We need a metered power distribution unit for 19 inch server racks: a 2U horizontal box that takes one 30 A single-phase feed, shares it among the servers and shows the technician how many amps they draw. Our customers load their racks blind and find the limit when everything goes dark. Plan on about 4,000 a year.

The feed is an L6-30 receptacle at 208 to 230 V: two live lines and earth, no neutral, 24 A continuous. We supply the plug and at least 3 m of cord, and a 156 N pull on that cord must not reach any connection. A full rack means sixteen C13 loads and two C19 loads. The outlets follow IEC 60320, so a plug comes out at 10 to 50 N from a C13 and 15 to 60 N from a C19. One overload may take down half of the loads at most. Once the unit is racked, people reach only one face, so everything they plug in, switch or read belongs there. The amps should be legible from 2 m, and a passing hand mustn't switch servers off.

The rack is EIA-310: 482.6 mm over the mounting flanges, M6 screws on centres 465.1 mm apart across and 76.2 mm between the outer ones, 88.1 mm high at most, and a 450 mm opening. Usually the box hangs by its front alone and mustn't sag onto the unit below. Some customers have two-post racks, so it must also hang from near its middle. Front-mounted, keep it within 350 mm behind the rails. Keep it under 7 kg with its cord, so that one person can hold it while driving the screws. Room air is 0 to 40 °C, and nobody will clean or service the inside.

The designer's answer:

**What 30 A and one face ask for**

The feed carries 24 A continuously, which at 230 V is 5.5 kW. A single breaker would be simplest, but one overload would then darken the whole rack. I split the loads into two equal banks of eight C13 and one C19, each behind its own breaker. A C19 load alone may draw 16 A, so a 15 A breaker would trip on it; I take 20 A. Both feed lines are live, so each breaker needs two poles. A third bank would need another breaker column about 55 mm wide, and the face has no room for one.

Everything the user touches goes on the front panel. From left to right come the ammeters, the breakers, the cord, the C19s and the C13s, with one bank in each of two rows. The C13s decide the width. With their long side across, each takes 35.5 mm plus a 2 mm gap, or 300 mm for eight. Turned upright they sit at a 29.5 mm pitch and take 236 mm. The 64 mm saved is what makes the row fit, since only about 40 mm is left at the ends of the panel. The rows are 37 mm apart, which leaves 1.5 mm between flanges.

**Eight outlets on three rails**

Upright outlets bring a second gain: like contacts lie in one straight line. I could buy sixteen snap-in outlets and chain them, but that makes 48 tabs to wire. Instead one brass rail forms one pole of all eight outlets in a bank. Six rails have twelve tabs between them.

Each rail is a channel of 0.8 mm brass C260, tin plated, with eight pairs of spring leaves and a 6.3 × 0.8 mm quick-connect tab at each end. The feed pushes onto the right-hand tab, and a jumper runs from the left-hand one to the C19. The channel's section is about 13.8 mm², so 20 A makes 1.5 A/mm². The 5.9 × 0.8 mm neck of each tab is tighter, at 4.2 A/mm², and the short tab beyond it runs at 4.0 A/mm².

A 2 mm pin spreads each C13 leaf by about 0.55 mm. If the channel were rigid, that would take 30 N; if the leaf flexed right down to the web, 6.5 N. I estimate 11 N. Three contacts with two leaves each then press with 66 N, which at a friction of 0.17 to 0.45 holds a plug with 11 to 30 N. The C19 contacts are separate pieces with wider leaves; at an estimated 16 N a leaf they hold with 16 to 43 N.

The housing is one moulding: flange, well and keyed boss. It snaps into the panel from the front, the contacts go in from behind, and a moulded back clips on to shut them in. Housings are polycarbonate V0, which bends safely at the snap arms. Backs are glass-filled PBT V0, which is stiffer, as they take the push of the plug. Live metal ends more than 5 mm behind the outlet's face.

**A box that is thick only where it is pushed**

The C13 cut-outs leave webs of only 4 mm between neighbours and 3.5 mm between rows, and every plug loads them. I make the panel 2 mm thick; at 1.2 mm the webs would bend 4.6 times as far. The chassis and cover see little load and stay at 1.2 mm. Making them 2 mm as well would add 0.34 m² × 0.8 mm × 7.85 kg/dm³ = 2.1 kg, and at 8.8 kg the unit would be far over its limit.

Chassis, panel and cover are galvanised sheet, turret-punched, folded and powder coated. That suits 4,000 a year without tools of their own, and asks for corner reliefs and for windows that stay off the brake's die. Screwed laps and earth points keep bare zinc. Ears and breaker guards, at 8,000 each, are stamped in progressive dies, as are the rails and C19 contacts at 24,000 each. The 64,000 C13 housings pay for a mould with two slides; their backs need only a two-plate mould.

The ears are 2 mm steel angles with mirrored holes, so one piece serves both sides. Their M4 heads lie flush, and the body over both ear legs is 448 mm wide before coating, inside the 450 mm opening. The chassis has further rows of threads in its sides, which let the flanges sit 105, 141 or 177 mm behind the face for two-post racks. The front threads are blind nuts, because live tabs lie behind them.

**Cord, switches and amps**

The cord enters through a bought strain relief that grips the jacket and bears on both faces of the panel. Two flats stop it from turning. Its earth core goes first to a stud in the chassis, under a nut of its own, and has the most slack, so it would tear last. Panel, cover and both banks are earthed from the same stud. The live cores go to a terminal block and divide there to the breakers.

A steel channel round each rocker shares the breaker's two screws. The raised end of the rocker stands 5.6 mm off the panel at OFF and the lips stand 13 mm, so a hand meets steel first.

One line of each bank passes through a 1000:1 current transformer on a supply board, and a meter board behind the panel drives two two-digit green displays. The digits are 14.2 mm high. The supply board stands on the floor behind the outlets, over an insulating film. The wiring ends about 240 mm back; I make the case 282 mm deep. At 318 mm its empty rear end would add 1.08 m of girth × 0.036 m × 9.4 kg/m² = 0.37 kg, and bring the unit to 7.0 kg before powder and trip coils.

**Order of assembly**

Studs, nuts and standoffs are clinched in before coating. On the panel go the earth lug, windows, housings, contacts and backs, then breakers with guards, crimped terminals and the meter board. The chassis gets its film, supply board and terminal block. The panel slides between the chassis sides and is screwed fast. The cord follows, earth first, then the bank wiring, the cover and the ears.

**Check against the brief**

The model below still lacks the trip coils named here, and they hold up its release.

- Loads: met, with sixteen C13 and two C19 in two equal banks.
- Half the loads at most per overload: met within a bank, missed when both together overload the feed.
- Feed: met, with an L6-30 plug on 3.66 m of cord, where 3 m is asked.
- One face for all use: met.
- Rack width, slots and opening: met, at 482.6 mm before coating and 465.1 × 76.2 mm, with about 448 mm to pass the 450 mm opening.
- Height: met only at nominal size, 87.94 mm against 88.1. The 0.16 mm left must cover the tolerances of sheet and folds; either the folding shop can hold that, or the sides must be drawn lower. Steel of 88.0 mm would miss by a hair, as 70 µm of powder above and below makes 88.14 mm, so I make it 87.8 mm.
- Depth behind the rails: met, 280 mm against 350.
- Mass: not shown yet, at about 6.7 kg against 7: 5.2 kg of parts, 0.2 kg of inner wiring, 3.66 m × 0.33 kg/m = 1.2 kg of cord and 0.8 m² × 0.07 mm × 1.5 kg/dm³ = 0.08 kg of powder. That leaves 0.3 kg for the trip coils, the components on the boards and any sheet above nominal thickness. These must be added up before release; the finished unit must then be weighed.
- Middle mounting: met; the 141 mm position is at half depth, and the other two are 36 mm from it.
- Sag: to be tested. There is less than 1 mm to the unit below.
- Outlets to IEC 60320: not shown. As they are our own make, they need the standard's gauges and type tests before release.
- Plug forces: to be tested, as they rest on estimated leaf force and friction. Four tapped M3 holes in the panel take plug retainers.
- Cord pull of 156 N: to be tested on the finished panel.
- Legible at 2 m: met by the usual rule of 1/200 of the distance, which asks for 10 mm.
- Knocked switches: met for a flat hand. The guard is open at its ends, so a thin cord drawn along it could still reach the rocker; to be tested.
- 40 °C without upkeep: to be tested. There is no fan or vent. I estimate 10 W of loss; through sides and back alone, 0.089 m² at 10 W/m²K, the walls run about 11 K above the room.

One miss and some trade-offs remain. Two 20 A banks can together ask for more than 24 A, and the unit only reports; the user must add the two readings, or the feed's own breaker may darken both banks. Each breaker needs a trip coil inside one of its two poles, as the column has no height for a fifth pole, and the meter board must trip the bank that draws more when the two readings together stay above 24 A. The delay must be worked out to beat the feed's breaker, and the breakers will cost more. Line and earth rails are 2.8 mm apart, because the C13 pins set their spacing. Whether the safety standard allows that at 230 V is still open; if not, a barrier must go between the rails. The C13 housing's flange overlaps its cut-out by only 1 mm a side. The black jumper joins two tabs that lie close together, so it needs an open loop of wire.

design.py (build123d, millimetres) builds the pieces and their assembly, and ends with product, the parts list, where each made piece names the folder of its shop programs. Its other words: bodies: what moves as one, the first standing still; joins: how the copies of a body hold; joints: a tree, each at 0 in the pose drawn; holds_by: the pair that keeps a setting, or hand, or load; stops: copies that meet at the end of a range; cables: drawn only; order: each copy with the way it comes from, and how far; show: about six seconds of the product at work; stands: false if it is held, hung or bolted down; mounted: what a wall, door or bench holds; yearly: how many are made in a year; spec: the ratings, loads, sizes and flows of such a product; tools: tool points with their payload. Part 1 of 2:

FILE: design.py
"""2U metered rack PDU: one 30 A feed, two banks of eight C13 and one C19, each with a breaker and an ammeter."""
from math import radians, tan

from build123d import *


# Case
WIDTH, DEPTH, HEIGHT = 444, 282, 87.8  # with powder above and below, the height stays under 88.1
SHEET, BEND_R = 1.2, 1  # zinc-coated, so that earth points and laps are plated where the powder is masked
PANEL, PANEL_R = 2, 1.6  # the webs of the front panel take the push and pull of plugs and cord
SEAM, GAP = 0.3, 0.6  # play in a screwed lap, and between an edge and a coated face
HALF, MIDDLE, RIM = WIDTH / 2, HEIGHT / 2, HEIGHT - SHEET  # the cover lies on the rim
INNER = HALF - SHEET - SEAM  # half the width of the front panel and the back wall
BACK = DEPTH - SHEET - SEAM  # the lip of the cover hangs behind the back wall
RELIEF, PANEL_RELIEF = SHEET + BEND_R + SHEET / 2, PANEL + PANEL_R + 0.5  # corner reliefs end this far from the outside faces
SIDE_END, CORNER_TAB_Z = BACK - SHEET - SEAM - RELIEF, (7, RIM - RELIEF)  # a tab of each side folds in before the back wall
LEDGE, FLANGE = 11.5, 15  # return flanges of the sides; flanges of front panel and cover
FLANGE_HALF = HALF - LEDGE - GAP
SHOULDER = RIM - SHEET - GAP  # front and back end here under the ledges
COVER_SETBACK = 2
LEDGE_SCREW, FLANGE_SCREW = HALF - 6.5, 8.5
COVER_SCREW_X, COVER_SCREW_Y = 96, (52, DEPTH - 52)
PANEL_SCREW_X, PANEL_SCREW_Z = (-190, 0, 190), (MIDDLE - 22, MIDDLE + 22)
COLLAR = 1.1  # height of a tapped M3 collar
SINK = {3: (5.6, 3.9), 4: (7.5, 5.1)}  # countersink and its hole, by thread
CLINCH = {3: 4.2, 4: 5.4, 5: 6.4}  # hole for a clinch nut or standoff
HEAD = {3: 1.1, 4: 1.6}  # height of an undercut screw head

# Ears: EIA-310, 19 inch, 2U
RACK_WIDTH, RACK_HOLES, UNIT = 482.6, 465.1, 44.45
EAR_SHEET, EAR_R, EAR_LENGTH, EAR_CORNER = 2, 1, 101, 1.5
# Slots: length, width, distance from the middle of each U; narrowed to leave webs of one thickness
EAR_SLOTS = [(10, 7.6, 15.875), (7.5, 5, 7.575)]
EAR_SCREW_Y = (21, 93)
EAR_SCREW_Z = (34.5, 9)  # above the middle; mirrored below, so that one ear serves both sides
SPARE_HOLE_Y = (126, 162, 198, 234, 270)

# Front panel
ROWS = (MIDDLE + 18.5, MIDDLE - 18.5)
C19_X, C13_X, C13_PITCH, C13_COUNT = -50.5, -12, 29.5, 8
DISPLAY_X, DISPLAY = -180, (25, 19, 8)
BREAKER_X, BREAKER_Z, BREAKER_SCREWS = -132, (71.3, 33), 43
BEZEL = (32, 17.2)
PLAY, SNUG, COAT = 0.5, 0.3, 0.15  # a bare cut-out is so much larger than a display; an outlet or bezel; the bushing, whose key it holds shut
CORD_X, CORD_D, BUSHING, PINCH = -87, 15, (22, 19.5), 1.7  # the bushing's diameter, and its width over the flats
GROUND_Z = 18.5
RETAINER_X, RETAINER_Z = (-82.5, 214.5), (MIDDLE - 37.3, MIDDLE + 37.3)
GUARD, GUARD_SHEET, GUARD_R, GUARD_CORNER = (54.5, 26, 13), 1.5, 1.2, 1.5  # a lip bears a thumb's push of 80 N
WINDOW, FILM, FILM_CORNER = (33, 24, 1.5), 0.5, 2  # a window is stuck behind its cut-out
CLEAR_M3, BLOCK_THREAD, EARTH_THREAD = 3.4, 4, 5

# Breaker
POLE, BREAKER_LENGTH, BREAKER_DEPTH, TERMINAL_X, TERMINAL = 19, 51, 41, 15.5, 10
ROCKER, ROCKER_FACE = (29, 15.6), 1.9
PIVOT, HEEL, THROW = -3, 4, 16

# Outlets: IEC 60320; z = 0 is the face of the panel. Pins are (x, y, turn of the contact), in the order line, earth, line
C13 = dict(flange=(27.5, 35.5), boss=(15.6, 23), recess=(22.8, 30.8), key=5, corner=2, depth=18,
           pins=[(-2, 7, 0), (2, 0, 0), (-2, -7, 0)], slot=(4.6, 2.4))
C19 = dict(flange=(42.5, 35.5), boss=(28, 20), recess=(35.6, 27.6), key=0, corner=3.5, depth=20,
           pins=[(6.5, 4, 180), (0, -4, 0), (-6.5, 4, 0)], slot=(6.6, 2.4))
FACE, DRAFT, ENTRY = 2, 0.5, 0.4
# Inside them: cores are (x, y, length, width); a contact has so many pairs of leaves, and tabs at these ends
C13.update(chamber=(6.6, 6.1), cores=[(-4.4, 0, 3.3, 4.7), (3.9, 6.1, 2.5, 3.1), (3.9, -6.1, 2.5, 3.1)], back=12, fence=1.5,
           leaf=5.8, throat=0.85, pairs=C13_COUNT, tabs=(-1, 1))
C19.update(chamber=(8.6, 6.8), cores=[(0, 4.6, 2.2, 7.3), (9, -4.7, 6.5, 7.1), (-9, -4.7, 6.5, 7.1)], back=27, fence=1.2,
           leaf=7.8, throat=0.55, pairs=1, tabs=(-1,))
WALL, FLOOR, GUIDE = 1.2, 1.5, 4  # a slot guides its pin over GUIDE
ARM, ARM_SLIT, BARB, RAMP, CATCH, WEDGE = (8, 12), 1.2, 0.8, 7, PANEL + 0.5, 15  # the catch is a wedge that passes the thickest coated panel
HOOK, HOOK_BARB, HOOK_HEAD, HOOK_WINDOW = (8, 1.4), 0.9, 2.2, (9, 1.8)  # hold the back
BACK_PLATE, FENCE, BACK_RIB, FIT = 1.6, 2.5, (1.2, 3.5), 0.1

# Contacts: a channel with pairs of leaves; z = 0 is its edge, which bears on the rear of the housing
STRIP, STRIP_R, CHANNEL = 0.8, 0.8, 7.9
LEAF, FLARE, MOUTH, HEEL_Y = 14, 2.5, 1.8, 1.7  # the leaves end over 5 behind the face of a C13, over 7 behind that of a C19
PIP = 0.3  # so far a pip at each end of the slot stands between the leaves, and keeps their ends out of the pin's way
TAB_END, PLAIN_END, TAB_SLIT, NECK = 7.4, 4.7, 1, 5.9  # the channel ends so far from the middle of a leaf
TAB, TAB_REACH, TAB_LEAD, DETENT, DETENT_AT = (6.3, 8), 18, 1, 1.6, 4  # quick-connect tab 6.3 x 0.8, IEC 61210
PUSH_ON = 14  # a receptacle reaches so far past its tab

# Boards and wiring
BOARD, POST, POST_THREAD, FLOOR_POST = 1.6, 12, 6, 8  # standoffs count from the outside of the sheet
METER_X, METER, METER_HOLES, METER_PLUG = -183.5, (47, 76), (38, 67), (-16, 0)
SUPPLY_AT, SUPPLY, SUPPLY_HOLES = (-5, 145), (110, 80), (100, 70)
SUPPLY_MAINS, MAINS_PITCH, SUPPLY_PLUG = (-48, 17), 7.5, (40, 2)
FUSE_AT, FUSE_HOLE = [(-28, 23), (-28, 11)], 2.7
CORE_D, WIRE_D, LEAD_D = 4, 3.6, 2.4  # 10, 12 and 18 AWG
COIL, COIL_BORE, COIL_AT = (24, 11), 9.5, [(12, -22), (-18, -22)]
BLOCK_AT, BLOCK, BLOCK_PITCH, BLOCK_STUDS, BLOCK_SCREWS, BLOCK_FOOT = (-132, 115), (60, 32, 18), 14, 46, 16, 8
EARTH_AT, COVER_EARTH_AT, PANEL_EARTH_AT = (-75, 62), (-120, 215), (RETAINER_X[0], 70)
BLIND_NUT = 9
LINER_AT, LINER, LINER_HOLE, LINER_EARTH = (20, 107), (380, 176), 5, 44
LOCK, LUG, LUG_REACH, LUG_BARREL, NUT = (12, 0.6), 0.8, 20, 2.8, {4: (7, 5), 5: (8, 4.7)}

# Plug: NEMA L6-30P
PLUG_D, PLUG_BODY, PLUG_LENGTH = 43, 44, 66
BLADE, BLADE_R, BLADE_LENGTH, BLADE_NOTCH, EARTH_LEAD = 1.8, 12.7, 23, 10, 3
BLADES = [(90, 48, BLADE_LENGTH + EARTH_LEAD), (210, 46, BLADE_LENGTH), (330, 54, BLADE_LENGTH)]  # middle and span in degrees, length
PLUG_AT, PLUG_TURN = (-292, -185, PLUG_D / 2), 195

UP = (Align.CENTER, Align.CENTER, Align.MIN)
DOWN = (Align.CENTER, Align.CENTER, Align.MAX)
X, Y, Z = Vector(1, 0, 0), Vector(0, 1, 0), Vector(0, 0, 1)
SIDES = (-1, 1)


def facing(origin, normal):
    return Plane(origin, z_dir=normal).location


def front(x, z, y=0):
    """A place on the panel: x to the right, y up, z toward the aisle."""
    return Location((x, y, z), (90, 0, 0))


def corners(size):
    return [(i * size[0] / 2, j * size[1] / 2) for i in SIDES for j in SIDES]


# Screws lie flush with the outside, nuts on the inside
TOP_SCREWS = ([Pos(s * LEDGE_SCREW, y, HEIGHT) for y in COVER_SCREW_Y for s in SIDES]
              + [Pos(s * COVER_SCREW_X, FLANGE_SCREW, HEIGHT) for s in SIDES])
LIP_SCREWS = [facing((s * COVER_SCREW_X, DEPTH, HEIGHT - FLANGE_SCREW), Y) for s in SIDES]
SIDE_SCREWS = [facing((s * HALF, FLANGE_SCREW, z), s * X) for s in SIDES for z in PANEL_SCREW_Z]
FLOOR_SCREWS = [facing((x, FLANGE_SCREW, 0), -Z) for x in PANEL_SCREW_X]
EAR_SCREWS = [facing((s * (HALF + EAR_SHEET), y, MIDDLE + z), s * X) for s in SIDES for y in EAR_SCREW_Y for z in EAR_SCREW_Z]
CHASSIS_NUTS = ([facing(screw.position - 2 * SHEET * Z, -Z) for screw in TOP_SCREWS[:4]]
                + [facing(screw.position - (2 * SHEET + SEAM) * Y, -Y) for screw in LIP_SCREWS])
# The nuts beside the live tabs are blind, so that no screw reaches through
BLIND_NUTS, EAR_NUTS = ([facing((s * (HALF - SHEET), y, MIDDLE + z), -s * X) for s in SIDES for y in row for z in EAR_SCREW_Z]
                        for row in (EAR_SCREW_Y[:1], EAR_SCREW_Y[1:] + SPARE_HOLE_Y))
GROUND_NUT, PANEL_STUD = facing((CORD_X, PANEL, GROUND_Z), Y), front(*PANEL_EARTH_AT) * Rot(0, 180, 0)
METER_POSTS = [(METER_X + x, MIDDLE + z) for x, z in corners(METER_HOLES)]
RETAINERS = [front(x, z) for x in RETAINER_X for z in RETAINER_Z]
SUPPLY_POSTS = [(SUPPLY_AT[0] + x, SUPPLY_AT[1] + y) for x, y in corners(SUPPLY_HOLES)]
BLOCK_POSTS = [(BLOCK_AT[0] + s * BLOCK_STUDS / 2, BLOCK_AT[1]) for s in SIDES]
C13_PLACES = [front(C13_X + i * C13_PITCH, z) for z in ROWS for i in range(C13_COUNT)]
C19_PLACES = [front(C19_X, z) for z in ROWS]


def bent(points, thickness, radius):
    """The section of bent sheet, from its middle line and inside radius."""
    with BuildSketch() as sketch:
        with BuildLine():
            FilletPolyline(*points, radius=radius + thickness / 2)
        trace(line_width=thickness)
    return sketch.sketch


def collars(places, below):
    """Tapped M3 collars, drawn inward from a flange of the panel whose outer face lies this far below the places."""
    with Locations(*[place * Pos(0, 0, -below) for place in places]):
        Cylinder((3 + PANEL) / 2, PANEL + COLLAR, align=DOWN)
        Cylinder(3 / 2, PANEL + COLLAR, align=DOWN, mode=Mode.SUBTRACT)


def holes(places, d, thickness):
    with Locations(*places):
        Cylinder(d / 2, thickness, align=DOWN, mode=Mode.SUBTRACT)


def countersinks(places, thread, thickness):
    mouth, hole = SINK[thread]
    with Locations(*places):
        Cone(hole / 2, mouth / 2, (mouth - hole) / 2, align=DOWN, mode=Mode.SUBTRACT)
        Cylinder(hole / 2, thickness, align=DOWN, mode=Mode.SUBTRACT)


def cutout(kind):
    return [size + 2 * WALL + SNUG for size in kind["recess"]]


def make_chassis():
    mid, tab = SHEET / 2, SIDE_END + RELIEF - SHEET / 2
    side = [(HALF - mid, mid), (HALF - mid, RIM - mid), (HALF - LEDGE, RIM - mid)]
    with BuildPart() as part:
        with BuildSketch(Plane.XZ):
            add(bent([(-x, z) for x, z in side[::-1]] + side, SHEET, BEND_R))
        extrude(amount=-SIDE_END)
        with BuildSketch(Plane.YZ):  # back wall
            add(bent([(SIDE_END, mid), (BACK - mid, mid), (BACK - mid, SHOULDER)], SHEET, BEND_R))
        extrude(amount=INNER, both=True)
        with Locations(*[(s * HALF, BACK, 0) for s in SIDES]):
            Box(2 * RELIEF, 2 * (BACK - SIDE_END), 2 * RELIEF, mode=Mode.SUBTRACT)
        with BuildSketch(Plane.XY.offset(CORNER_TAB_Z[0])):  # corner tabs
            add(bent([(HALF - mid, SIDE_END), (HALF - mid, tab), (HALF - LEDGE, tab)], SHEET, BEND_R))
            mirror(about=Plane.YZ)
        extrude(amount=CORNER_TAB_Z[1] - CORNER_TAB_Z[0])
        holes(CHASSIS_NUTS, CLINCH[3], SHEET)
        holes(BLIND_NUTS + EAR_NUTS, CLINCH[4], SHEET)
        countersinks(SIDE_SCREWS + FLOOR_SCREWS, 3, SHEET)
        with BuildSketch():  # holes for clinch standoffs and studs
            for places, d in (SUPPLY_POSTS, CLINCH[3]), (BLOCK_POSTS, BLOCK_THREAD), ([EARTH_AT], EARTH_THREAD):
                with Locations(*places):
                    Circle(d / 2)
        extrude(amount=SHEET, mode=Mode.SUBTRACT)
    return part.part


def make_front_panel():
    mid, relief = PANEL / 2, PANEL_RELIEF
    with BuildPart() as part:
        with BuildSketch(Plane.YZ):
            add(bent([(FLANGE, SHEET + mid), (mid, SHEET + mid), (mid, RIM - mid), (FLANGE, RIM - mid)], PANEL, PANEL_R))
        extrude(amount=INNER - relief, both=True)
        with Locations(*[(s * HALF, 0, RIM) for s in SIDES]):  # notches for the ledges
            Box(2 * (HALF - FLANGE_HALF), 2 * FLANGE, 2 * relief, mode=Mode.SUBTRACT)
        with BuildSketch(Plane.XY.offset(SHEET + relief)):
            add(bent([(FLANGE_HALF + PANEL, mid), (INNER - mid, mid), (INNER - mid, FLANGE)], PANEL, PANEL_R))
            mirror(about=Plane.YZ)
        extrude(amount=SHOULDER - SHEET - relief)
        with BuildSketch(Plane.XZ):
            for kind, places in (C13, C13_PLACES), (C19, C19_PLACES):
                with Locations(*[(place.position.X, place.position.Z) for place in places]):
                    Rectangle(*cutout(kind))
            with Locations(*[(DISPLAY_X, z) for z in ROWS]):
                Rectangle(DISPLAY[0] + PLAY, DISPLAY[1] + PLAY)
            with Locations(*[(BREAKER_X, z) for z in BREAKER_Z]):
                add(breaker_cutout())
            with Locations((CORD_X, MIDDLE)):
                add(double_d(*[size + COAT for size in BUSHING]))
        extrude(amount=-PANEL, mode=Mode.SUBTRACT)
        collars(SIDE_SCREWS, SHEET + SEAM)
        collars(FLOOR_SCREWS + TOP_SCREWS[4:], SHEET)
        holes(RETAINERS, 3, PANEL)  # tapped M3, for plug retainers
        holes([GROUND_NUT], CLINCH[5], PANEL)
        holes([front(*PANEL_EARTH_AT)], EARTH_THREAD, PANEL)  # for the earth stud
        holes([front(*at) for at in METER_POSTS], CLINCH[3], PANEL)  # for the blind standoffs
    return part.part


def double_d(d, flats):
    with BuildSketch() as sketch:
        Circle(d / 2)
        Rectangle(flats, 2 * d, mode=Mode.INTERSECT)
    return sketch.sketch


def breaker_cutout():
    with BuildSketch() as sketch:
        Rectangle(BEZEL[0] + SNUG, BEZEL[1] + SNUG)
        with GridLocations(BREAKER_SCREWS, 0, 2, 1):
            Circle(CLEAR_M3 / 2)
    return sketch.sketch


def make_cover():
    y, z = DEPTH - SHEET / 2, HEIGHT - SHEET / 2
    with BuildPart() as part:
        with BuildSketch(Plane.YZ):
            add(bent([(COVER_SETBACK, z), (y, z), (y, HEIGHT - FLANGE)], SHEET, BEND_R))
        extrude(amount=HALF, both=True)
        countersinks(TOP_SCREWS + LIP_SCREWS, 3, SHEET)
        holes([Pos(*COVER_EARTH_AT, HEIGHT)], EARTH_THREAD, SHEET)  # for the earth stud
    return part.part


def ear_slots():
    """Height above the middle, length and width of each slot."""
    return [(u * UNIT / 2 + s * off, length, width) for length, width, off in EAR_SLOTS for u in SIDES for s in SIDES]


def make_ear():
    """x = 0 lies on the side of the chassis, z = 0 at half its height."""
    mid, reach = EAR_SHEET / 2, RACK_WIDTH / 2 - HALF
    with BuildPart() as part:
        with BuildSketch():
            add(bent([(mid, EAR_LENGTH), (mid, mid), (reach, mid)], EAR_SHEET, EAR_R))
        extrude(amount=MIDDLE, both=True)
        fillet(part.edges().filter_by(Axis.Y).group_by(Axis.X)[-1] + part.edges().filter_by(Axis.X).group_by(Axis.Y)[-1], EAR_CORNER)
        with BuildSketch(Plane.XZ):
            for z, length, width in ear_slots():
                with Locations((RACK_HOLES / 2 - HALF, z)):
                    SlotOverall(length, width)
        extrude(amount=-EAR_SHEET, mode=Mode.SUBTRACT)
        countersinks([facing((EAR_SHEET, y, s * z), X) for y in EAR_SCREW_Y for z in EAR_SCREW_Z for s in SIDES], 4, EAR_SHEET)
    return part.part


def make_guard():
    length, height, lip = GUARD
    mid, y = GUARD_SHEET / 2, (height - GUARD_SHEET) / 2
    with BuildPart() as part:
        with BuildSketch(Plane.YZ):
            add(bent([(-y, lip), (-y, mid), (y, mid), (y, lip)], GUARD_SHEET, GUARD_R))
        extrude(amount=length / 2, both=True)
        fillet(part.edges().filter_by(Axis.Y).group_by(Axis.Z)[-1], GUARD_CORNER)
        extrude(breaker_cutout(), GUARD_SHEET, mode=Mode.SUBTRACT)
    return part.part


def outline(kind, size, grow=0):
    """The keyed outline of an outlet's boss or recess."""
    width, height = (s + 2 * grow for s in kind[size])
    gap = (width - kind["boss"][0]) / 2
    with BuildSketch() as sketch:
        Rectangle(width, height)
        if kind["key"]:
            chamfer(sketch.vertices().group_by(Axis.X)[-1], kind["key"] + 0.5 * gap)
        fillet(sketch.vertices(), kind["corner"] + 0.4 * gap)
    return sketch.sketch


def rear(kind):
    """z of the rear face of a housing."""
    return FACE - kind["depth"] - FLOOR


def hook_y(kind):
    """The inner face of a hook, at its root."""
    return kind["recess"][1] / 2 - 0.8


def back_end(kind):
    return hook_y(kind) - 2 * FIT


def pin_places(kind):
    return [Location((x, y, rear(kind)), turn) for x, y, turn in kind["pins"]]


def recess(kind):
    """The well that takes the shroud of a plug, with a window through its floor down to the barb of each hook."""
    with BuildPart() as part:
        extrude(Pos(0, 0, FACE) * outline(kind, "recess"), -kind["depth"], taper=DRAFT)
        with BuildSketch(Plane.XY.offset(rear(kind) + FLOOR)):
            with GridLocations(0, 2 * hook_y(kind) - HOOK_WINDOW[1], 1, 2):
                Rectangle(*HOOK_WINDOW)
        extrude(amount=-FLOOR - CHANNEL - BACK_PLATE - FIT, taper=DRAFT)
    return part.part


def make_housing(kind):
    """Flange, well and boss in one piece; the contacts go in from behind."""
    side, pins = kind["recess"][0] / 2 + WALL, [(x, y) for x, y, _ in kind["pins"]]
    roof, pip, heel = FACE - GUIDE, rear(kind) + LEAF - PIP, BARB * tan(radians(WEDGE)) - CATCH
    with BuildPart() as part:
        with BuildSketch():
            RectangleRounded(*kind["flange"], 0.8)
        extrude(amount=FACE, taper=2)
        extrude(outline(kind, "recess", WALL), rear(kind), taper=DRAFT)
        with BuildSketch(Plane.XY.offset(rear(kind))):  # hooks
            with GridLocations(0, 2 * hook_y(kind) + HOOK[1] - HOOK_BARB, 1, 2):
                Rectangle(HOOK[0], HOOK[1] + HOOK_BARB)
        extrude(amount=-CHANNEL - BACK_PLATE - FIT - HOOK_HEAD, taper=DRAFT)
        for tip in part.faces().group_by(Axis.Z)[0]:
            chamfer(tip.edges().sort_by_distance((0, 0, 0))[0], HOOK_BARB, HOOK_HEAD - 0.5, reference=tip)
        add(recess(kind), mode=Mode.SUBTRACT)
        extrude(Pos(0, 0, rear(kind) + FLOOR) * outline(kind, "boss", 0.1), kind["depth"], taper=DRAFT)
        with BuildSketch(Plane.XY.offset(rear(kind))):  # chambers
            with Locations(*pins):
                RectangleRounded(*kind["chamber"], 0.4)
        extrude(amount=roof - rear(kind), taper=DRAFT, mode=Mode.SUBTRACT)
        with BuildSketch():  # cores
            for x, y, *size in kind["cores"]:
                with Locations((x, y)):
                    RectangleRounded(*size, 0.6)
        extrude(amount=rear(kind), taper=-DRAFT, mode=Mode.SUBTRACT)
        with BuildSketch(Plane.XY.offset(roof)):  # pips
            with Locations(*pins):
                Rectangle(kind["chamber"][0], kind["slot"][1])
        extrude(amount=pip - roof, taper=DRAFT)
        with BuildSketch(Plane.XY.offset(FACE)):
            with Locations(*pins):
                Rectangle(*kind["slot"])
        extrude(amount=pip - FACE, taper=-DRAFT, mode=Mode.SUBTRACT)
        chamfer(part.edges().group_by(Axis.Z)[-1], ENTRY)
        with BuildSketch(Plane.YZ.offset(side - WALL - 0.5)):  # snap arms
            Rectangle(ARM[0] + 2 * ARM_SLIT, CATCH + ARM[1], align=(Align.CENTER, Align.MAX))
            with Locations((0, heel)):
                Rectangle(ARM[0], CATCH + ARM[1], align=(Align.CENTER, Align.MAX), mode=Mode.SUBTRACT)
        slits = extrude(amount=WALL + 1, mode=Mode.SUBTRACT)
        mirror(slits, Plane.YZ, mode=Mode.SUBTRACT)
        with BuildSketch(Plane.XZ):
            Polygon((side - 0.5, heel), (side - 0.5, -CATCH - RAMP), (side - 0.1, -CATCH - RAMP),
                    (side + BARB, -CATCH - 1), (side + BARB, -CATCH), (side, heel), align=None)
            mirror(about=Plane.YZ)
        extrude(amount=ARM[0] / 2, both=True)
    return part.part

def make_back(kind):
    # Snaps between the hooks and takes the push of the plug; a groove holds the channel of each contact
    width, end, groove = kind["back"], back_end(kind), 2 * HEEL_Y + STRIP
    with BuildPart() as part:
        with BuildSketch():
            RectangleRounded(width, 2 * (end + HOOK[1]), 0.5)
            with GridLocations(0, 2 * (end + HOOK[1]), 1, 2):
                Rectangle(HOOK[0], 2 * HOOK[1], mode=Mode.SUBTRACT)
        extrude(amount=-BACK_PLATE)
        with BuildSketch():
            with Locations(*{(0, y) for _, y, _ in kind["pins"]}):
                Rectangle(width, groove + 2 * kind["fence"])
                Rectangle(width, groove, mode=Mode.SUBTRACT)
        extrude(amount=FENCE, taper=1)
        with BuildSketch(Plane.XY.offset(-BACK_PLATE)):
            with GridLocations(HOOK[0] - BACK_RIB[0], 0, 2, 1):
                Rectangle(BACK_RIB[0], 2 * (end - HOOK[1]))
        extrude(amount=-BACK_RIB[1], taper=1)
        if kind is C19:  # the tab of the earth contact passes
            with Locations((-TAB_END - width / 2, kind["pins"][1][1] + groove / 2)):
                Box(width, 3 * STRIP + 2 * kind["fence"] - 1, width, mode=Mode.SUBTRACT)
    return part.part


def leaf(kind):
    """Heel, throat and mouth, on the middle line of one side of a contact."""
    return [Vector(HEEL_Y, STRIP / 2 - CHANNEL), Vector(kind["throat"], LEAF - FLARE), Vector(MOUTH, LEAF)]


def tab_plane(kind):
    """The middle plane of the side that carries the tabs: its origin at the channel's edge, y toward the leaves."""
    heel, throat, _ = leaf(kind)
    way = Vector(0, *tuple(throat - heel)[:2]).normalized()
    return Plane(Vector(0, heel.X, heel.Y) - way * heel.Y / way.Z, x_dir=X, z_dir=X.cross(way))

def channel_ends(kind):
    return -TAB_END, (kind["pairs"] - 1) * C13_PITCH + (TAB_END if 1 in kind["tabs"] else PLAIN_END)


def tab_places(kind):
    """The tip of each tab, z pointing away from it."""
    return [tab_plane(kind).location * Location((end + s * (TAB_SLIT + TAB[0] / 2), -TAB_REACH, 0), (90, 0, 0))
            for s, end in zip(kind["tabs"], channel_ends(kind))]


def make_contact(kind):
    # A pin 2 thick spreads each leaf by 0.55, at 11 N (C19: by 0.8, at 16 N)
    side, (left, right) = leaf(kind), channel_ends(kind)
    with BuildPart() as part:
        with BuildSketch(Plane.YZ.offset(left)):
            add(bent([(-p.X, p.Y) for p in side[::-1]] + side, STRIP, STRIP_R))
        extrude(amount=right - left)
        with BuildSketch(Plane.XZ):
            with Locations((left, 0)):
                Rectangle(right - left, 2 * LEAF, align=Align.MIN)
            with Locations(*[(i * C13_PITCH, 0) for i in range(kind["pairs"])]):
                Rectangle(kind["leaf"], 4 * LEAF, mode=Mode.SUBTRACT)
        extrude(amount=2 * MOUTH, both=True, mode=Mode.SUBTRACT)
        with BuildSketch(tab_plane(kind)) as tabs:
            for s, end in zip(kind["tabs"], (left, right)):
                with Locations((end + s * TAB_SLIT / 2, -NECK / 2)):
                    Rectangle(TAB_SLIT, NECK)
                with Locations((end + s * (TAB_SLIT + TAB[0] / 2), DETENT_AT - TAB_REACH)):
                    with Locations((0, TAB_REACH / 2 - DETENT_AT)):
                        Rectangle(TAB[0], TAB_REACH)
                    Circle(DETENT / 2, mode=Mode.SUBTRACT)
            chamfer(tabs.vertices().group_by(Axis.Y)[0], TAB_LEAD)
        extrude(amount=STRIP / 2, both=True)
    return part.part


def make_c13_housing():
    return make_housing(C13)


def make_c19_housing():
    return make_housing(C19)


def make_c13_back():
    return make_back(C13)


def make_c19_back():
    return make_back(C19)


def make_bus_rail():
    """One pole of all eight C13 outlets of a bank, in one piece."""
    return make_contact(C13)


def make_c19_contact():
    return make_contact(C19)


def make_window():
    with BuildPart() as part:
        with BuildSketch():
            RectangleRounded(*WINDOW[:2], FILM_CORNER)
        extrude(amount=WINDOW[2])
    return part.part


def make_insulating_sheet():
    with BuildPart() as part:
        with BuildSketch():
            with Locations(LINER_AT):
                RectangleRounded(*LINER, FILM_CORNER)
            with Locations(*SUPPLY_POSTS, *BLOCK_POSTS):
                Circle(LINER_HOLE / 2, mode=Mode.SUBTRACT)
            with Locations(EARTH_AT):
                Circle(LINER_EARTH / 2, mode=Mode.SUBTRACT)
        extrude(amount=FILM)
    return part.part


def make_board(size, holes, fuses=()):
    with BuildPart() as part:
        with BuildSketch():
            Rectangle(*size)
            with Locations(*corners(holes)):
                Circle(1.6, mode=Mode.SUBTRACT)
            for at in fuses:
                with Locations(at):
                    Circle(FUSE_HOLE / 2, mode=Mode.SUBTRACT)
        extrude(amount=BOARD)
    return part.part


def make_meter_board():
    return make_board(METER, METER_HOLES)


def make_supply_board():
    return make_board(SUPPLY, SUPPLY_HOLES, FUSE_AT)


# Bought parts

def make_breaker():
    with BuildPart() as part:
        with Locations((0, -POLE / 2, -PANEL)):
            Box(BREAKER_LENGTH, 2 * POLE, BREAKER_DEPTH, align=DOWN)
        with BuildSketch(Plane.XY.offset(-PANEL)):
            Rectangle(*BEZEL)
        extrude(amount=PANEL + GUARD_SHEET)
        with Locations((0, 0, PIVOT - HEEL)):
            Box(ROCKER[0] + 1.6, ROCKER[1] + 0.6, 2 * HEEL + 1, align=UP, mode=Mode.SUBTRACT)
        with Locations((0, 0, PIVOT)):
            Cylinder(1.55, ROCKER[1] + 2, rotation=(90, 0, 0), mode=Mode.SUBTRACT)
        with Locations(*[(s * BREAKER_SCREWS / 2, 0, -PANEL) for s in SIDES]):
            Cylinder(3 / 2, 6, align=DOWN, mode=Mode.SUBTRACT)
        with Locations(*[(s * TERMINAL_X, y, -PANEL - BREAKER_DEPTH) for s in SIDES for y in (0, -POLE)]):
            Box(STRIP, TAB[0], TERMINAL, align=DOWN)
            with Locations((0, 0, DETENT_AT - TERMINAL)):
                Cylinder(DETENT / 2, STRIP, rotation=(0, 90, 0), mode=Mode.SUBTRACT)
    return part.part


def make_rocker():
    """Drawn ON, about its pivot; each heel stops on the floor of the case."""
    half, face = ROCKER[0] / 2, ROCKER_FACE - PIVOT
    knee = -HEEL * tan(radians(THROW / 2))
    with BuildPart() as part:
        with BuildSketch(Plane.XZ):
            Polygon((half, face), (0, face - 0.4), (-half, face + 1), (-half, -HEEL + (half + knee) * tan(radians(THROW))),
                    (knee, -HEEL), (half, -HEEL), align=None)
            Circle(half + 0.5, mode=Mode.INTERSECT)
        extrude(amount=ROCKER[1] / 2, both=True)
        Cylinder(1.5, ROCKER[1] + 1.8, rotation=(90, 0, 0))
    return part.part


def make_segments():
    wide, high, lean, pitch = 6.6, 6.4, tan(radians(8)), 12.7
    bars = {"a": (0, 1), "b": (0.5, 0.5), "c": (0.5, -0.5), "d": (0, -1), "f": (-0.5, 0.5), "g": (0, 0)}
    with BuildPart() as part:
        with BuildSketch(Plane.XY.offset(DISPLAY[2] - 0.1)):
            for digit, lit in zip(SIDES, ("bc", "afgcd")):
                for u, v in map(bars.get, lit):
                    with Locations((digit * pitch / 2 + u * wide + v * high * lean, v * high)):
                        SlotOverall(5.6, 1.7, rotation=82 if u else 0)
        extrude(amount=-1)
        with Locations((0, 0, DISPLAY[2] - 1)):
            Box(DISPLAY[0] - 2, DISPLAY[1] - 2, 1, align=DOWN)
    return part.part


def make_display():
    with BuildPart() as part:
        Box(*DISPLAY, align=UP)
        with Locations((0, 0, 0), (0, 0, 0.5)):
            add(make_segments(), mode=Mode.SUBTRACT)
    return part.part


def make_coil():
    with BuildPart() as part:
        with BuildSketch(Plane.XZ):
            Rectangle(COIL[0], COIL[0] / 2, align=(Align.CENTER, Align.MIN))
            with Locations((0, COIL[0] / 2)):
                Circle(COIL[0] / 2)
                Circle(COIL_BORE / 2, mode=Mode.SUBTRACT)
        extrude(amount=COIL[1] / 2, both=True)
    return part.part


def make_block():
    with BuildPart() as part:
        Box(*BLOCK[:2], BLOCK_FOOT, align=UP)
        with GridLocations(BLOCK_PITCH, 0, 3, 1):
            Box(2, *BLOCK[1:], align=UP)
        with GridLocations(BLOCK_STUDS, 0, 2, 1):
            Hole(4.5 / 2)
    return part.part


def make_strap():
    """One pole of the terminal block, with its two clamp screws."""
    with BuildPart() as part:
        Box(BLOCK_PITCH - 3, BLOCK[1] - 6, 1.5, align=UP)
        with GridLocations(0, BLOCK_SCREWS, 1, 2):
            Cylinder(4.5, 6, align=UP)
        with Locations((0, 0, 6)):
            Box(1.2, BLOCK[1], 1.2, align=DOWN, mode=Mode.SUBTRACT)
    return part.part


def make_bushing():
    with BuildPart() as part:
        Cylinder(12, 7, align=UP)
        fillet(part.edges().group_by(Axis.Z)[-1], 2)
        Cylinder(CORD_D / 2 + 1, 8, align=UP)
        extrude(double_d(*BUSHING), -10)
        extrude(Pos(0, 0, -PANEL - COAT) * double_d(BUSHING[0] + 2 * BARB, BUSHING[1]), -6, taper=8)
        Hole(CORD_D / 2)
        with Locations(*[(0, s * (CORD_D / 2 + 2 - PINCH), -PANEL) for s in SIDES]):  # a jaw on body and key pinches the jacket
            Cylinder(2, 9, rotation=(0, 90, 0))
        with Locations((0, 1, 0)):  # seam of the key that pinches the cord
            Box(24, 0.4, 8, align=UP, mode=Mode.SUBTRACT)
    return part.part


def make_blades():
    """Three curved blades on their carrier, notched at the root to lock; the earth blade, at +y, is longer and has a key turned inward."""
    with BuildPart() as part:
        for angle, span, length in BLADES:
            for notch, height in (0, length), (BLADE_NOTCH, -2):
                with BuildSketch(Plane.XY.offset(BLADE_NOTCH)):
                    with BuildLine():
                        CenterArc((0, 0), BLADE_R, angle - span / 2, span - notch)
                    trace(line_width=BLADE)
                extrude(amount=height - BLADE_NOTCH)
            with Locations(Rot(0, 0, angle) * Pos(BLADE_R, 0, length - 6)):
                Cylinder(1.8, 2 * BLADE, rotation=(0, 90, 0), mode=Mode.SUBTRACT)
        chamfer(part.edges().filter_by(GeomType.LINE).filter_by_position(Axis.Z, BLADE_LENGTH - 0.1, 2 * BLADE_LENGTH), 1.5)
        with Locations(Rot(0, 0, 110) * Pos(BLADE_R - 2, 0, BLADE_NOTCH)):
            Box(5, BLADE, 8, align=UP)
        with Locations((0, 0, -2)):
            Cylinder(BLADE_R + 2, 2, align=DOWN)
    return part.part


def make_plug():
    r, neck, shoulder = PLUG_D / 2, 10.5, 7 - PLUG_BODY
    with BuildPart() as part:
        with BuildSketch(Plane.XZ) as profile:
            Polygon((0, 0), (r - 1, 0), (r, -16), (r - 0.5, shoulder), (neck + 1, -PLUG_BODY), (neck - 0.5, -PLUG_LENGTH), (0, -PLUG_LENGTH), align=None)
            fillet(profile.vertices().sort_by_distance((r, shoulder))[0], 5)
            with Locations(*[(r + 0.2 * i, -3.6 * (i + 1)) for i in range(4)]):  # grip grooves
                Rectangle(3.4, 1.2, mode=Mode.SUBTRACT)
        revolve(axis=Axis.Z)
        with BuildSketch(Plane.XZ.offset(2 - r)):  # the thumb rib marks the earth blade
            with Locations((0, -21)):
                SlotOverall(28, 6, rotation=90)
        extrude(amount=-4)
        fillet(part.edges().group_by(Axis.Y)[-1], 1.9)
        for i in range(3):  # flex slots
            with BuildSketch(Plane.XY.offset(-PLUG_BODY - 5 - 6.2 * i)):
                Circle(r)
                Circle(CORD_D / 2 + 0.3, mode=Mode.SUBTRACT)
                Rectangle(PLUG_D, 4, rotation=90 * i, mode=Mode.SUBTRACT)
            extrude(amount=-2.5, mode=Mode.SUBTRACT)
        add(make_blades(), mode=Mode.SUBTRACT)
    return part.part


def make_pan_screw(d, length):
    head, high = {3: (5.6, 2.4), 5: (9.5, 3.7)}[d]
    with BuildPart() as part:
        Cylinder(head / 2, high, align=UP)
        fillet(part.edges().group_by(Axis.Z)[-1], high / 2)
        Cylinder(d / 2, length, align=DOWN)
        with Locations((0, 0, high)):
            Box(d, d / 5, d / 2, align=DOWN, mode=Mode.SUBTRACT)
            Box(d / 5, d, d / 2, align=DOWN, mode=Mode.SUBTRACT)
    return part.part


def make_flat_screw(d, length):
    head = SINK[d][0]
    with BuildPart() as part:
        Cone(head / 2 - HEAD[d], head / 2, HEAD[d], align=DOWN)
        Cylinder(d / 2, length, align=DOWN)
        Box(0.9 * d, d / 5, d / 3, align=DOWN, mode=Mode.SUBTRACT)
        Box(d / 5, 0.9 * d, d / 3, align=DOWN, mode=Mode.SUBTRACT)
    return part.part


def make_sleeve(outer, bore, length):
    with BuildPart() as part:
        Cylinder(outer / 2, length, align=UP)
        if bore:
            Hole(bore / 2)
    return part.part


def make_blind_standoff():
    # Without the head and groove that clinch it into the sheet
    with BuildPart() as part:
        Cylinder(CLINCH[3] / 2, POST, align=DOWN)
        with Locations((0, 0, -POST)):
            Cylinder(3 / 2, POST_THREAD + 1, align=UP, mode=Mode.SUBTRACT)
    return part.part


def make_blind_nut():
    with BuildPart() as part:
        add(make_clinch_nut(4))
        with Locations((0, 0, 2)):
            Cylinder(CLINCH[4] / 2, BLIND_NUT - 2, align=UP)
        Cylinder(4 / 2, BLIND_NUT - 1, align=UP, mode=Mode.SUBTRACT)
    return part.part


def make_receptacle():
    """z = 0 at the tip of its tab."""
    with BuildPart() as part:
        with BuildSketch(Plane.XY.offset(-TAB[1])):
            RectangleRounded(9, 4.6, 1.5)
        extrude(amount=TAB[1] + 4)
        with Locations((0, 0, 4)):
            Cylinder(3, PUSH_ON - 4, align=UP)
            Cylinder(WIRE_D / 2, PUSH_ON, align=UP, mode=Mode.SUBTRACT)
        Box(TAB[0], STRIP, TAB[1], align=DOWN, mode=Mode.SUBTRACT)
        with Locations((0, -STRIP / 2, -DETENT_AT)):  # the dimple that drops into the tab's hole
            Cylinder(DETENT / 2 - 0.05, STRIP, rotation=(90, 0, 0))
    return part.part


def make_nut(d):
    flats, high = NUT[d]
    with BuildPart() as part:
        with BuildSketch():
            RegularPolygon(flats / 2, 6, major_radius=False)
            Circle(d / 2, mode=Mode.SUBTRACT)
        extrude(amount=high)
    return part.part


def make_clinch_nut(d):
    # Without the knurl and groove that clinch it into the sheet
    body, high = {3: (6.3, 1.5), 4: (7.9, 2), 5: (8.7, 2)}[d]
    with BuildPart() as part:
        Cylinder(body / 2, high, align=UP)
        Cylinder(CLINCH[d] / 2, 0.9, align=DOWN)
        Hole(d / 2)
    return part.part


def make_lock_washer():
    with BuildPart() as part:
        Cylinder(LOCK[0] / 2, LOCK[1], align=UP)
        Hole(5.3 / 2)
        with PolarLocations(3, 8):
            Box(1.6, 0.8, LOCK[1], align=UP, mode=Mode.SUBTRACT)
    return part.part


def make_lug():
    with BuildPart() as part:
        with BuildSketch():
            Circle(4.75)
            Rectangle(LUG_REACH / 2 + 1, 5, align=(Align.MIN, Align.CENTER))
            Circle(5.3 / 2, mode=Mode.SUBTRACT)
        extrude(amount=LUG)
        with BuildSketch(Plane.YZ.offset(LUG_REACH / 2)):
            with Locations((0, LUG_BARREL)):
                Circle(LUG_BARREL)
                Circle(CORE_D / 2, mode=Mode.SUBTRACT)
        extrude(amount=LUG_REACH / 2)
    return part.part


# Places
EARTH_STUD, COVER_STUD = Pos(*EARTH_AT), Plane((*COVER_EARTH_AT, HEIGHT), x_dir=X, z_dir=-Z).location
BREAKERS = [front(BREAKER_X, z) for z in BREAKER_Z]
METER_PLACE = front(METER_X, MIDDLE, POST + BOARD)
SUPPLY_PLACE = Pos(*SUPPLY_AT, FLOOR_POST)
BLOCK_PLACE = Pos(*BLOCK_AT, SHEET + FILM)
PLUG_PLACE = Pos(PLUG_AT) * Rot(0, 0, PLUG_TURN) * Plane(origin=(0, 0, 0), x_dir=Y, z_dir=X).location
DISPLAYS = [front(DISPLAY_X, z, POST) for z in ROWS]
COILS = [SUPPLY_PLACE * Pos(x, y, BOARD) for x, y in COIL_AT]
STRAPS = [BLOCK_PLACE * Pos(s * BLOCK_PITCH / 2, 0, BLOCK_FOOT) for s in SIDES]
RAILS = [place * pin for place in C13_PLACES[::C13_COUNT] for pin in pin_places(C13)]
C19_CONTACTS = [place * pin for place in C19_PLACES for pin in pin_places(C19)]
# Tabs of each bank. Breaker: two lines in, two out; the others: line, earth, line
BREAKER_TABS = [place * Location((s * TERMINAL_X, -pole * POLE, -PANEL - BREAKER_DEPTH - TERMINAL), (180, 0, 90))
                for place in BREAKERS for s in SIDES for pole in (0, 1)]
JUMPER_TABS, FEED_TABS = ([rail * tab for rail in RAILS] for tab in tab_places(C13))
C19_TABS = [contact * tab_places(C19)[0] for contact in C19_CONTACTS]
STACK_Z = SHEET + LOCK[1] + LUG + NUT[EARTH_THREAD][1]  # the cord's earth has the first nut to itself
# A toothed washer bites the sheet under each lug; a fourth lies under the top nut of the main stud
LOCKS = [EARTH_STUD * Location((0, 0, SHEET), 245), EARTH_STUD * Pos(0, 0, STACK_Z + 4 * LUG),
         PANEL_STUD * Location((0, 0, PANEL), -40), COVER_STUD * Pos(0, 0, SHEET)]
LUGS = ([LOCKS[0] * Pos(0, 0, LOCK[1])]  # cord; bank 2, bank 1, panel, cover; the far ends of the last two
        + [EARTH_STUD * Location((0, 0, STACK_Z + i * LUG), turn) for i, turn in enumerate((-15, 35, 160, 100))]
        + [lock * Pos(0, 0, LOCK[1]) for lock in LOCKS[2:]])
EARTH_NUTS = [lock * Pos(0, 0, LOCK[1] + lugs * LUG) for lock, lugs in zip(LOCKS, (1, 0, 1, 1))]

if __name__ == "__main__":
    c13_housing, c13_back, c19_housing, c19_back = make_c13_housing(), make_c13_back(), make_c19_housing(), make_c19_back()
    c19_contact, receptacle, blind_nut, earth_stud = make_c19_contact(), make_receptacle(), make_blind_nut(), make_sleeve(EARTH_THREAD, 0, 10)
    ear, guard, rail, window, lug, washer = make_ear(), make_guard(), make_bus_rail(), make_window(), make_lug(), make_lock_washer()
    breaker, rocker, display, segments, coil, strap = make_breaker(), make_rocker(), make_display(), make_segments(), make_coil(), make_strap()
    case_screw, ear_screw, breaker_screw, screw = make_flat_screw(3, 5), make_flat_screw(4, 6), make_pan_screw(3, 8), make_pan_screw(3, 6)
    meter_post, floor_post, block_stud = make_blind_standoff(), make_sleeve(CLINCH[3], 3, FLOOR_POST), make_sleeve(BLOCK_THREAD, 0, 16)
    block_nut, earth_nut, clinch_nut, ear_nut = make_nut(BLOCK_THREAD), make_nut(EARTH_THREAD), make_clinch_nut(3), make_clinch_nut(4)
    assembly = Compound(children=[
        Pos() * make_chassis(),  # Chassis-1
        Pos() * make_front_panel(),  # Front panel-1
        Pos() * make_cover(),  # Cover-1
        *[Location((s * HALF, 0, MIDDLE), (0, 90 - 90 * s, 0)) * ear for s in SIDES],  # Ear
        *[place * guard for place in BREAKERS],  # Guard
        *[place * c13_housing for place in C13_PLACES],  # C13 housing
        *[place * Pos(0, 0, rear(C13) - CHANNEL) * c13_back for place in C13_PLACES],  # C13 back
        *[place * rail for place in RAILS],  # Bus rail
        *[place * c19_housing for place in C19_PLACES],  # C19 housing
        *[place * Pos(0, 0, rear(C19) - CHANNEL) * c19_back for place in C19_PLACES],  # C19 back
        *[place * c19_contact for place in C19_CONTACTS],  # C19 contact
        *[front(DISPLAY_X, z, PANEL + WINDOW[2]) * window for z in ROWS],  # Window
        Pos(0, 0, SHEET) * make_insulating_sheet(),  # Insulating sheet-1
        METER_PLACE * make_meter_board(),  # Meter board-1
        SUPPLY_PLACE * make_supply_board(),  # Supply board-1
        *[place * display for place in DISPLAYS],  # Display
        *[place * segments for place in DISPLAYS],  # Display segments
        *[place * coil for place in COILS],  # Current transformer
        *[place * breaker for place in BREAKERS],  # Breaker
        *[place * Pos(0, 0, PIVOT) * rocker for place in BREAKERS],  # Rocker
        BLOCK_PLACE * make_block(),  # Terminal block-1
        *[place * strap for place in STRAPS],  # Terminal
        front(CORD_X, MIDDLE) * make_bushing(),  # Strain relief-1
        PLUG_PLACE * make_plug(),  # Plug-1
        PLUG_PLACE * make_blades(),  # Plug blades-1
        *[place * case_screw for place in TOP_SCREWS + LIP_SCREWS + SIDE_SCREWS + FLOOR_SCREWS],  # Case screw
        *[place * ear_screw for place in EAR_SCREWS],  # Ear screw
        *[place * Pos(s * BREAKER_SCREWS / 2, 0, GUARD_SHEET) * breaker_screw for place in BREAKERS for s in SIDES],  # Breaker screw

        *[METER_PLACE * Location((x, y, 0), (180, 0, 0)) * screw for x, y in corners(METER_HOLES)],  # Board screw
        *[Pos(x, y, FLOOR_POST + BOARD) * screw for x, y in SUPPLY_POSTS],  # Board screw
        *[front(*at) * meter_post for at in METER_POSTS],  # Blind standoff
        *[Pos(x, y) * floor_post for x, y in SUPPLY_POSTS],  # Standoff
        *[Pos(x, y) * block_stud for x, y in BLOCK_POSTS],  # Block stud
        *[Pos(x, y, SHEET + FILM + BLOCK_FOOT) * block_nut for x, y in BLOCK_POSTS],  # Block nut
        *[place * clinch_nut for place in CHASSIS_NUTS],  # Clinch nut
        *[place * ear_nut for place in EAR_NUTS],  # Ear nut
        *[place * blind_nut for place in BLIND_NUTS],  # Blind nut
        GROUND_NUT * make_clinch_nut(5),  # Ground nut-1
        front(CORD_X, GROUND_Z, -LOCK[1]) * make_pan_screw(5, 8),  # Ground screw-1
        EARTH_STUD * make_sleeve(EARTH_THREAD, 0, 18),  # Earth stud-1

        PANEL_STUD * earth_stud,  # Panel earth stud-1
        COVER_STUD * earth_stud,  # Cover earth stud-1
        *[place * washer for place in [front(CORD_X, GROUND_Z)] + LOCKS],  # Toothed washer
        *[place * lug for place in LUGS],  # Earth lug
        *[place * earth_nut for place in EARTH_NUTS],  # Earth nut
        *[place * receptacle for place in JUMPER_TABS + FEED_TABS + C19_TABS + BREAKER_TABS],  # Receptacle
    ])


def names(piece, first, last=None):
    return [f"{piece}-{i}" for i in range(first, (last or first) + 1)]


def put(copies, way=None, travel=30):
    return {"put": copies, "from": way, "travel": travel} if way else {"put": copies}


def made(folder, material, finish):
    return {"folder": folder, "material": material, "finish": finish}


def thread(male, d, pitch, start, end):
    return {"male": male, "d": d, "pitch": pitch, "from": start, "to": end}


def cable(d, finish, *stops):
    return {"d": d, "finish": finish, "through": [["frame", Vector(at), Vector(way).normalized()] for at, way in stops]}


def point(place, x=0, y=0, z=0):
    return (place * Pos(x, y, z)).position


def lug_end(i, sign=1):
    """Where a wire leaves (1) or enters (-1) the barrel of a lug."""
    return point(LUGS[i], LUG_REACH - 4, 0, LUG_BARREL), sign * LUGS[i].x_axis.direction


def tab_end(tab, sign=1):
    """Where a wire leaves (1) or enters (-1) the receptacle on a tab."""
    return point(tab, z=PUSH_ON - 4), sign * tab.z_axis.direction


def jumper(colour, start, end, reach):
    apex = (start.position + end.position) / 2 + (PUSH_ON + reach) * Y
    return cable(WIRE_D, colour, tab_end(start), (apex, end.position - start.position), tab_end(end, -1))


def bank_wires(bank):
    """12 AWG, crimped: block to breaker, breaker to rails (one line through the transformer), stud to earth rail, rails to the C19."""
    # The crimped rings at the block are left out
    poles = BREAKER_TABS[4 * bank:4 * bank + 4]
    feeds, starts, ends = (tabs[3 * bank:3 * bank + 3] for tabs in (FEED_TABS, JUMPER_TABS, C19_TABS))
    clamps = [point(strap, 5 * bank - 2.5, -BLOCK_SCREWS / 2 - 4, 3) for strap in STRAPS]
    bore = point(COILS[bank], z=COIL[0] / 2)
    loop = [(starts[0].position + at, way) for at, way in (((5, 40, 2), Y), ((-7, 52, 2), -X), ((-19, 40, 1), -Y - Z / 5))]  # the black jumper's tabs lie close together
    black, green, red = ([((150, 92, tab.position.Z), X), tab_end(tab, -1)] for tab in feeds)
    return [*[cable(WIRE_D, colour, (clamp, -Y), tab_end(tab, -1)) for colour, clamp, tab in zip((BLACK, RED), clamps, poles)],
            cable(WIRE_D, BLACK, tab_end(poles[2]), ((-70, 125 + 12 * bank, 70 - 18 * bank), X + Y / 3), (bore + (-12, 26, 20), X - Z / 2),
                  (bore + 8 * Y, -Y), (bore - 8 * Y, -Y), (bore + (22, -20, 22 - 18 * bank), X + (1 - bank) * Z), *black),
            cable(WIRE_D, RED, tab_end(poles[3]), ((-70, 104, 57 - 42 * bank), X), *red),
            cable(WIRE_D, GREEN, lug_end(2 - bank), ((0, 84 - 26 * bank, 40 - 32 * bank), X + (1 - bank) * Z / 2), *green),
            cable(WIRE_D, BLACK, tab_end(starts[0]), *loop, tab_end(ends[0], -1)),
            *[jumper(*wire) for wire in zip((GREEN, RED), starts[1:], ends[1:], (30, 38))]]


def feed_wires():
    """The cord and its three cores, the bonds to front panel and cover, and the leads of the boards."""
    jacket = Vector(CORD_X, 24, MIDDLE)
    lines = list(zip(SIDES, STRAPS, (BLACK, RED)))
    return [cable(CORD_D, "#24211f rubber", (jacket, -Y), ((CORD_X, -10, MIDDLE), -Y), ((-92, -78, 17), (-0.4, -0.8, -0.4)),
                  ((-152, -146, CORD_D / 2 + 1), (-1, -0.65, 0)), (point(PLUG_PLACE, z=-PLUG_LENGTH), PLUG_PLACE.z_axis.direction)),
            *[cable(CORE_D, colour, (jacket + (3 * s, 0, 2), Y), ((-92 + 4 * s, 120, 36), Y), (point(strap, 8, 38 - 6 * s, 12), -X - Z / 3),
                    (point(strap, 0, BLOCK_SCREWS / 2 + 4, 3), -Y)) for s, strap, colour in lines],
            cable(CORE_D, GREEN, (jacket - 3 * Z, Y), ((-84, 72, 26), Y), ((-97, 85, 25), -X), ((-110, 72, 22), -Y - Z / 4),
                  ((-105, 48, 11), X / 5 - Y - Z / 3), ((-94, 37, 6), X - Z / 5), lug_end(0, -1)),  # the most slack, so that it would tear last
            cable(CORE_D, GREEN, lug_end(3), ((-99, 69, 24), Z - Y / 2), ((-103, 24, 51), -Y), lug_end(5, -1)),
            cable(CORE_D, GREEN, lug_end(4), ((-78, 150, 6), Y), ((-50, 240, 30), X + Y + Z), ((-40, 215, 74), Z / 2 - X - Y), lug_end(6, -1)),  # long enough to lift the cover
            *[cable(LEAD_D, colour, (point(strap, 0, BLOCK_SCREWS / 2, 6), Z), (point(strap, 14, 20 - 4 * s, 42), X + Y / 3),
                    (point(SUPPLY_PLACE, SUPPLY_MAINS[0] - 5, SUPPLY_MAINS[1] - s * MAINS_PITCH / 2, 6), X)) for s, strap, colour in lines],
            cable(CORE_D, "grey rubber", (point(SUPPLY_PLACE, *SUPPLY_PLUG, 7), Z), ((50, 180, 28), Y - Z / 2), ((-20, 210, 4), -X),
                  ((-185, 150, 4), -X - 2 * Y), (point(METER_PLACE, *METER_PLUG, -6), -Y))]


BLACK, RED, GREEN = "black rubber", "red rubber", "green rubber"
PAINT, PLASTIC, GALVANISED = "#38342f paint", "#2a2826 plastic", "galvanised steel DX51D"
BREAKER_NAME = "two-pole hydraulic-magnetic circuit breaker 20 A 250 V with rocker switch"
DISPLAY_NAME = "two-digit seven-segment LED display 14.2 mm, green, common cathode"
BLOCK_NAME = "two-pole barrier terminal block 40 A 300 V"
PLUG_NAME = "moulded mains plug NEMA L6-30P 30 A 250 V, on 3.66 m of 3 x 10 AWG cord"
OUTLETS = [("C13", i + 1) for i in range(len(C13_PLACES))] + [("C19", i + 1) for i in range(len(C19_PLACES))]
CONDUCTORS = names("Bus rail", 1, 6) + names("C19 contact", 1, 6)  # in threes: line, earth, line
TABBED = CONDUCTORS[:6] + CONDUCTORS + sorted(4 * names("Breaker", 1, 2))  # what each receptacle sits on

product = {
    "name": "2U metered rack PDU",
    "yearly": 4000,
    "pieces": {
        "Chassis": made("chassis", GALVANISED, PAINT),
        "Front panel": made("front_panel", GALVANISED, PAINT),
        "Cover": made("cover", GALVANISED, PAINT),
        "Ear": made("ear", "steel DC01", PAINT),
        "Guard": made("guard", GALVANISED, PAINT),
        "C13 housing": made("c13_housing", "PC V0", PLASTIC),
        "C13 back": made("c13_back", "PBT-GF30 V0", PLASTIC),
        "Bus rail": made("bus_rail", "brass C260", "tin"),
        "C19 housing": made("c19_housing", "PC V0", PLASTIC),
        "C19 back": made("c19_back", "PBT-GF30 V0", PLASTIC),
        "C19 contact": made("c19_contact", "brass C260", "tin"),
        "Window": made("window", "PC V0", "clear"),
        "Insulating sheet": made("insulating_sheet", "PC V0", "black plastic"),
        "Meter board": made("meter_board", "FR4", "green plastic"),
        "Supply board": made("supply_board", "FR4", "green plastic"),
        "Display": {"bought": DISPLAY_NAME, "finish": "#101210 plastic", "material": "PC", "grams": 4},
        "Display segments": {"bought": DISPLAY_NAME, "finish": "#58e030 plastic", "material": "PC", "grams": 1},
        "Current transformer": {"bought": "current transformer 1000:1 30 A, board mount", "finish": "black plastic", "material": "PBT-GF30 V0", "grams": 16},
        "Breaker": {"bought": BREAKER_NAME, "finish": "#1c1c1a plastic", "material": "bakelite", "grams": 125,
                    "threads": [thread(False, 3, 0.5, [s * BREAKER_SCREWS / 2, 0, -PANEL], [s * BREAKER_SCREWS / 2, 0, -PANEL - 6]) for s in SIDES]},
        "Rocker": {"bought": BREAKER_NAME, "finish": "#242422 plastic", "material": "PA6-GF30 V0", "grams": 4},
        "Terminal block": {"bought": BLOCK_NAME, "finish": "black plastic", "material": "bakelite", "grams": 25},
        "Terminal": {"bought": BLOCK_NAME, "finish": "nickel", "material": "brass C260", "grams": 9},
        "Strain relief": {"bought": "snap-in strain relief bushing, cord grip for 15 mm cord", "finish": "#1c1c1a plastic", "material": "PA6 V0", "grams": 4},
        "Plug": {"bought": PLUG_NAME, "finish": "#24211f plastic", "material": "PVC", "grams": 85},
        "Plug blades": {"bought": PLUG_NAME, "finish": "brass", "material": "brass C260", "grams": 20},
        "Case screw": {"bought": "undercut flat head screw M3x5, low head 5.6 x 1.1", "finish": "blackened steel", "material": "steel", "threads": [thread(True, 3, 0.5, [0, 0, -1.3], [0, 0, -5])]},
        "Ear screw": {"bought": "undercut flat head screw M4x6, low head 7.5 x 1.6", "finish": "blackened steel", "material": "steel", "threads": [thread(True, 4, 0.7, [0, 0, -1.8], [0, 0, -6])]},
        "Breaker screw": {"bought": "ISO7045 M3x8", "finish": "blackened steel"},
        "Board screw": {"bought": "ISO7045 M3x6"},
        "Ground screw": {"bought": "ISO7045 M5x8", "finish": "zinc steel"},
        # The flush heads in panel and cover are coated with the sheet; their threads are masked, and stay zinc
        "Blind standoff": {"bought": "blind self-clinching standoff M3x12, zinc plated", "finish": PAINT, "material": "steel",
                           "threads": [thread(False, 3, 0.5, [0, 0, -POST], [0, 0, POST_THREAD - POST])]},
        "Panel earth stud": {"bought": "STUD M5x10", "finish": PAINT},
        "Cover earth stud": {"bought": "STUD M5x10", "finish": PAINT},
        "Standoff": {"bought": "STANDOFF M3x8"},
        "Block stud": {"bought": "STUD M4x16"},
        "Block nut": {"bought": "ISO10511 M4"},
        "Clinch nut": {"bought": "CLINCH M3", "finish": "blackened steel"},
        "Ear nut": {"bought": "CLINCH M4", "finish": "blackened steel"},
        "Blind nut": {"bought": "blind self-clinching nut M4, closed end", "finish": "zinc steel", "material": "steel",
                      "threads": [thread(False, 4, 0.7, [0, 0, -0.9], [0, 0, BLIND_NUT - 2])]},
        "Ground nut": {"bought": "CLINCH M5"},
        "Earth stud": {"bought": "STUD M5x18"},
        "Earth nut": {"bought": "ISO4032 M5"},
        "Toothed washer": {"bought": "toothed lock washer 5.3 x 12 x 0.6", "finish": "zinc steel", "material": "spring steel"},
        "Earth lug": {"bought": "crimp ring terminal M5, 12-10 AWG", "finish": "tin", "material": "copper"},
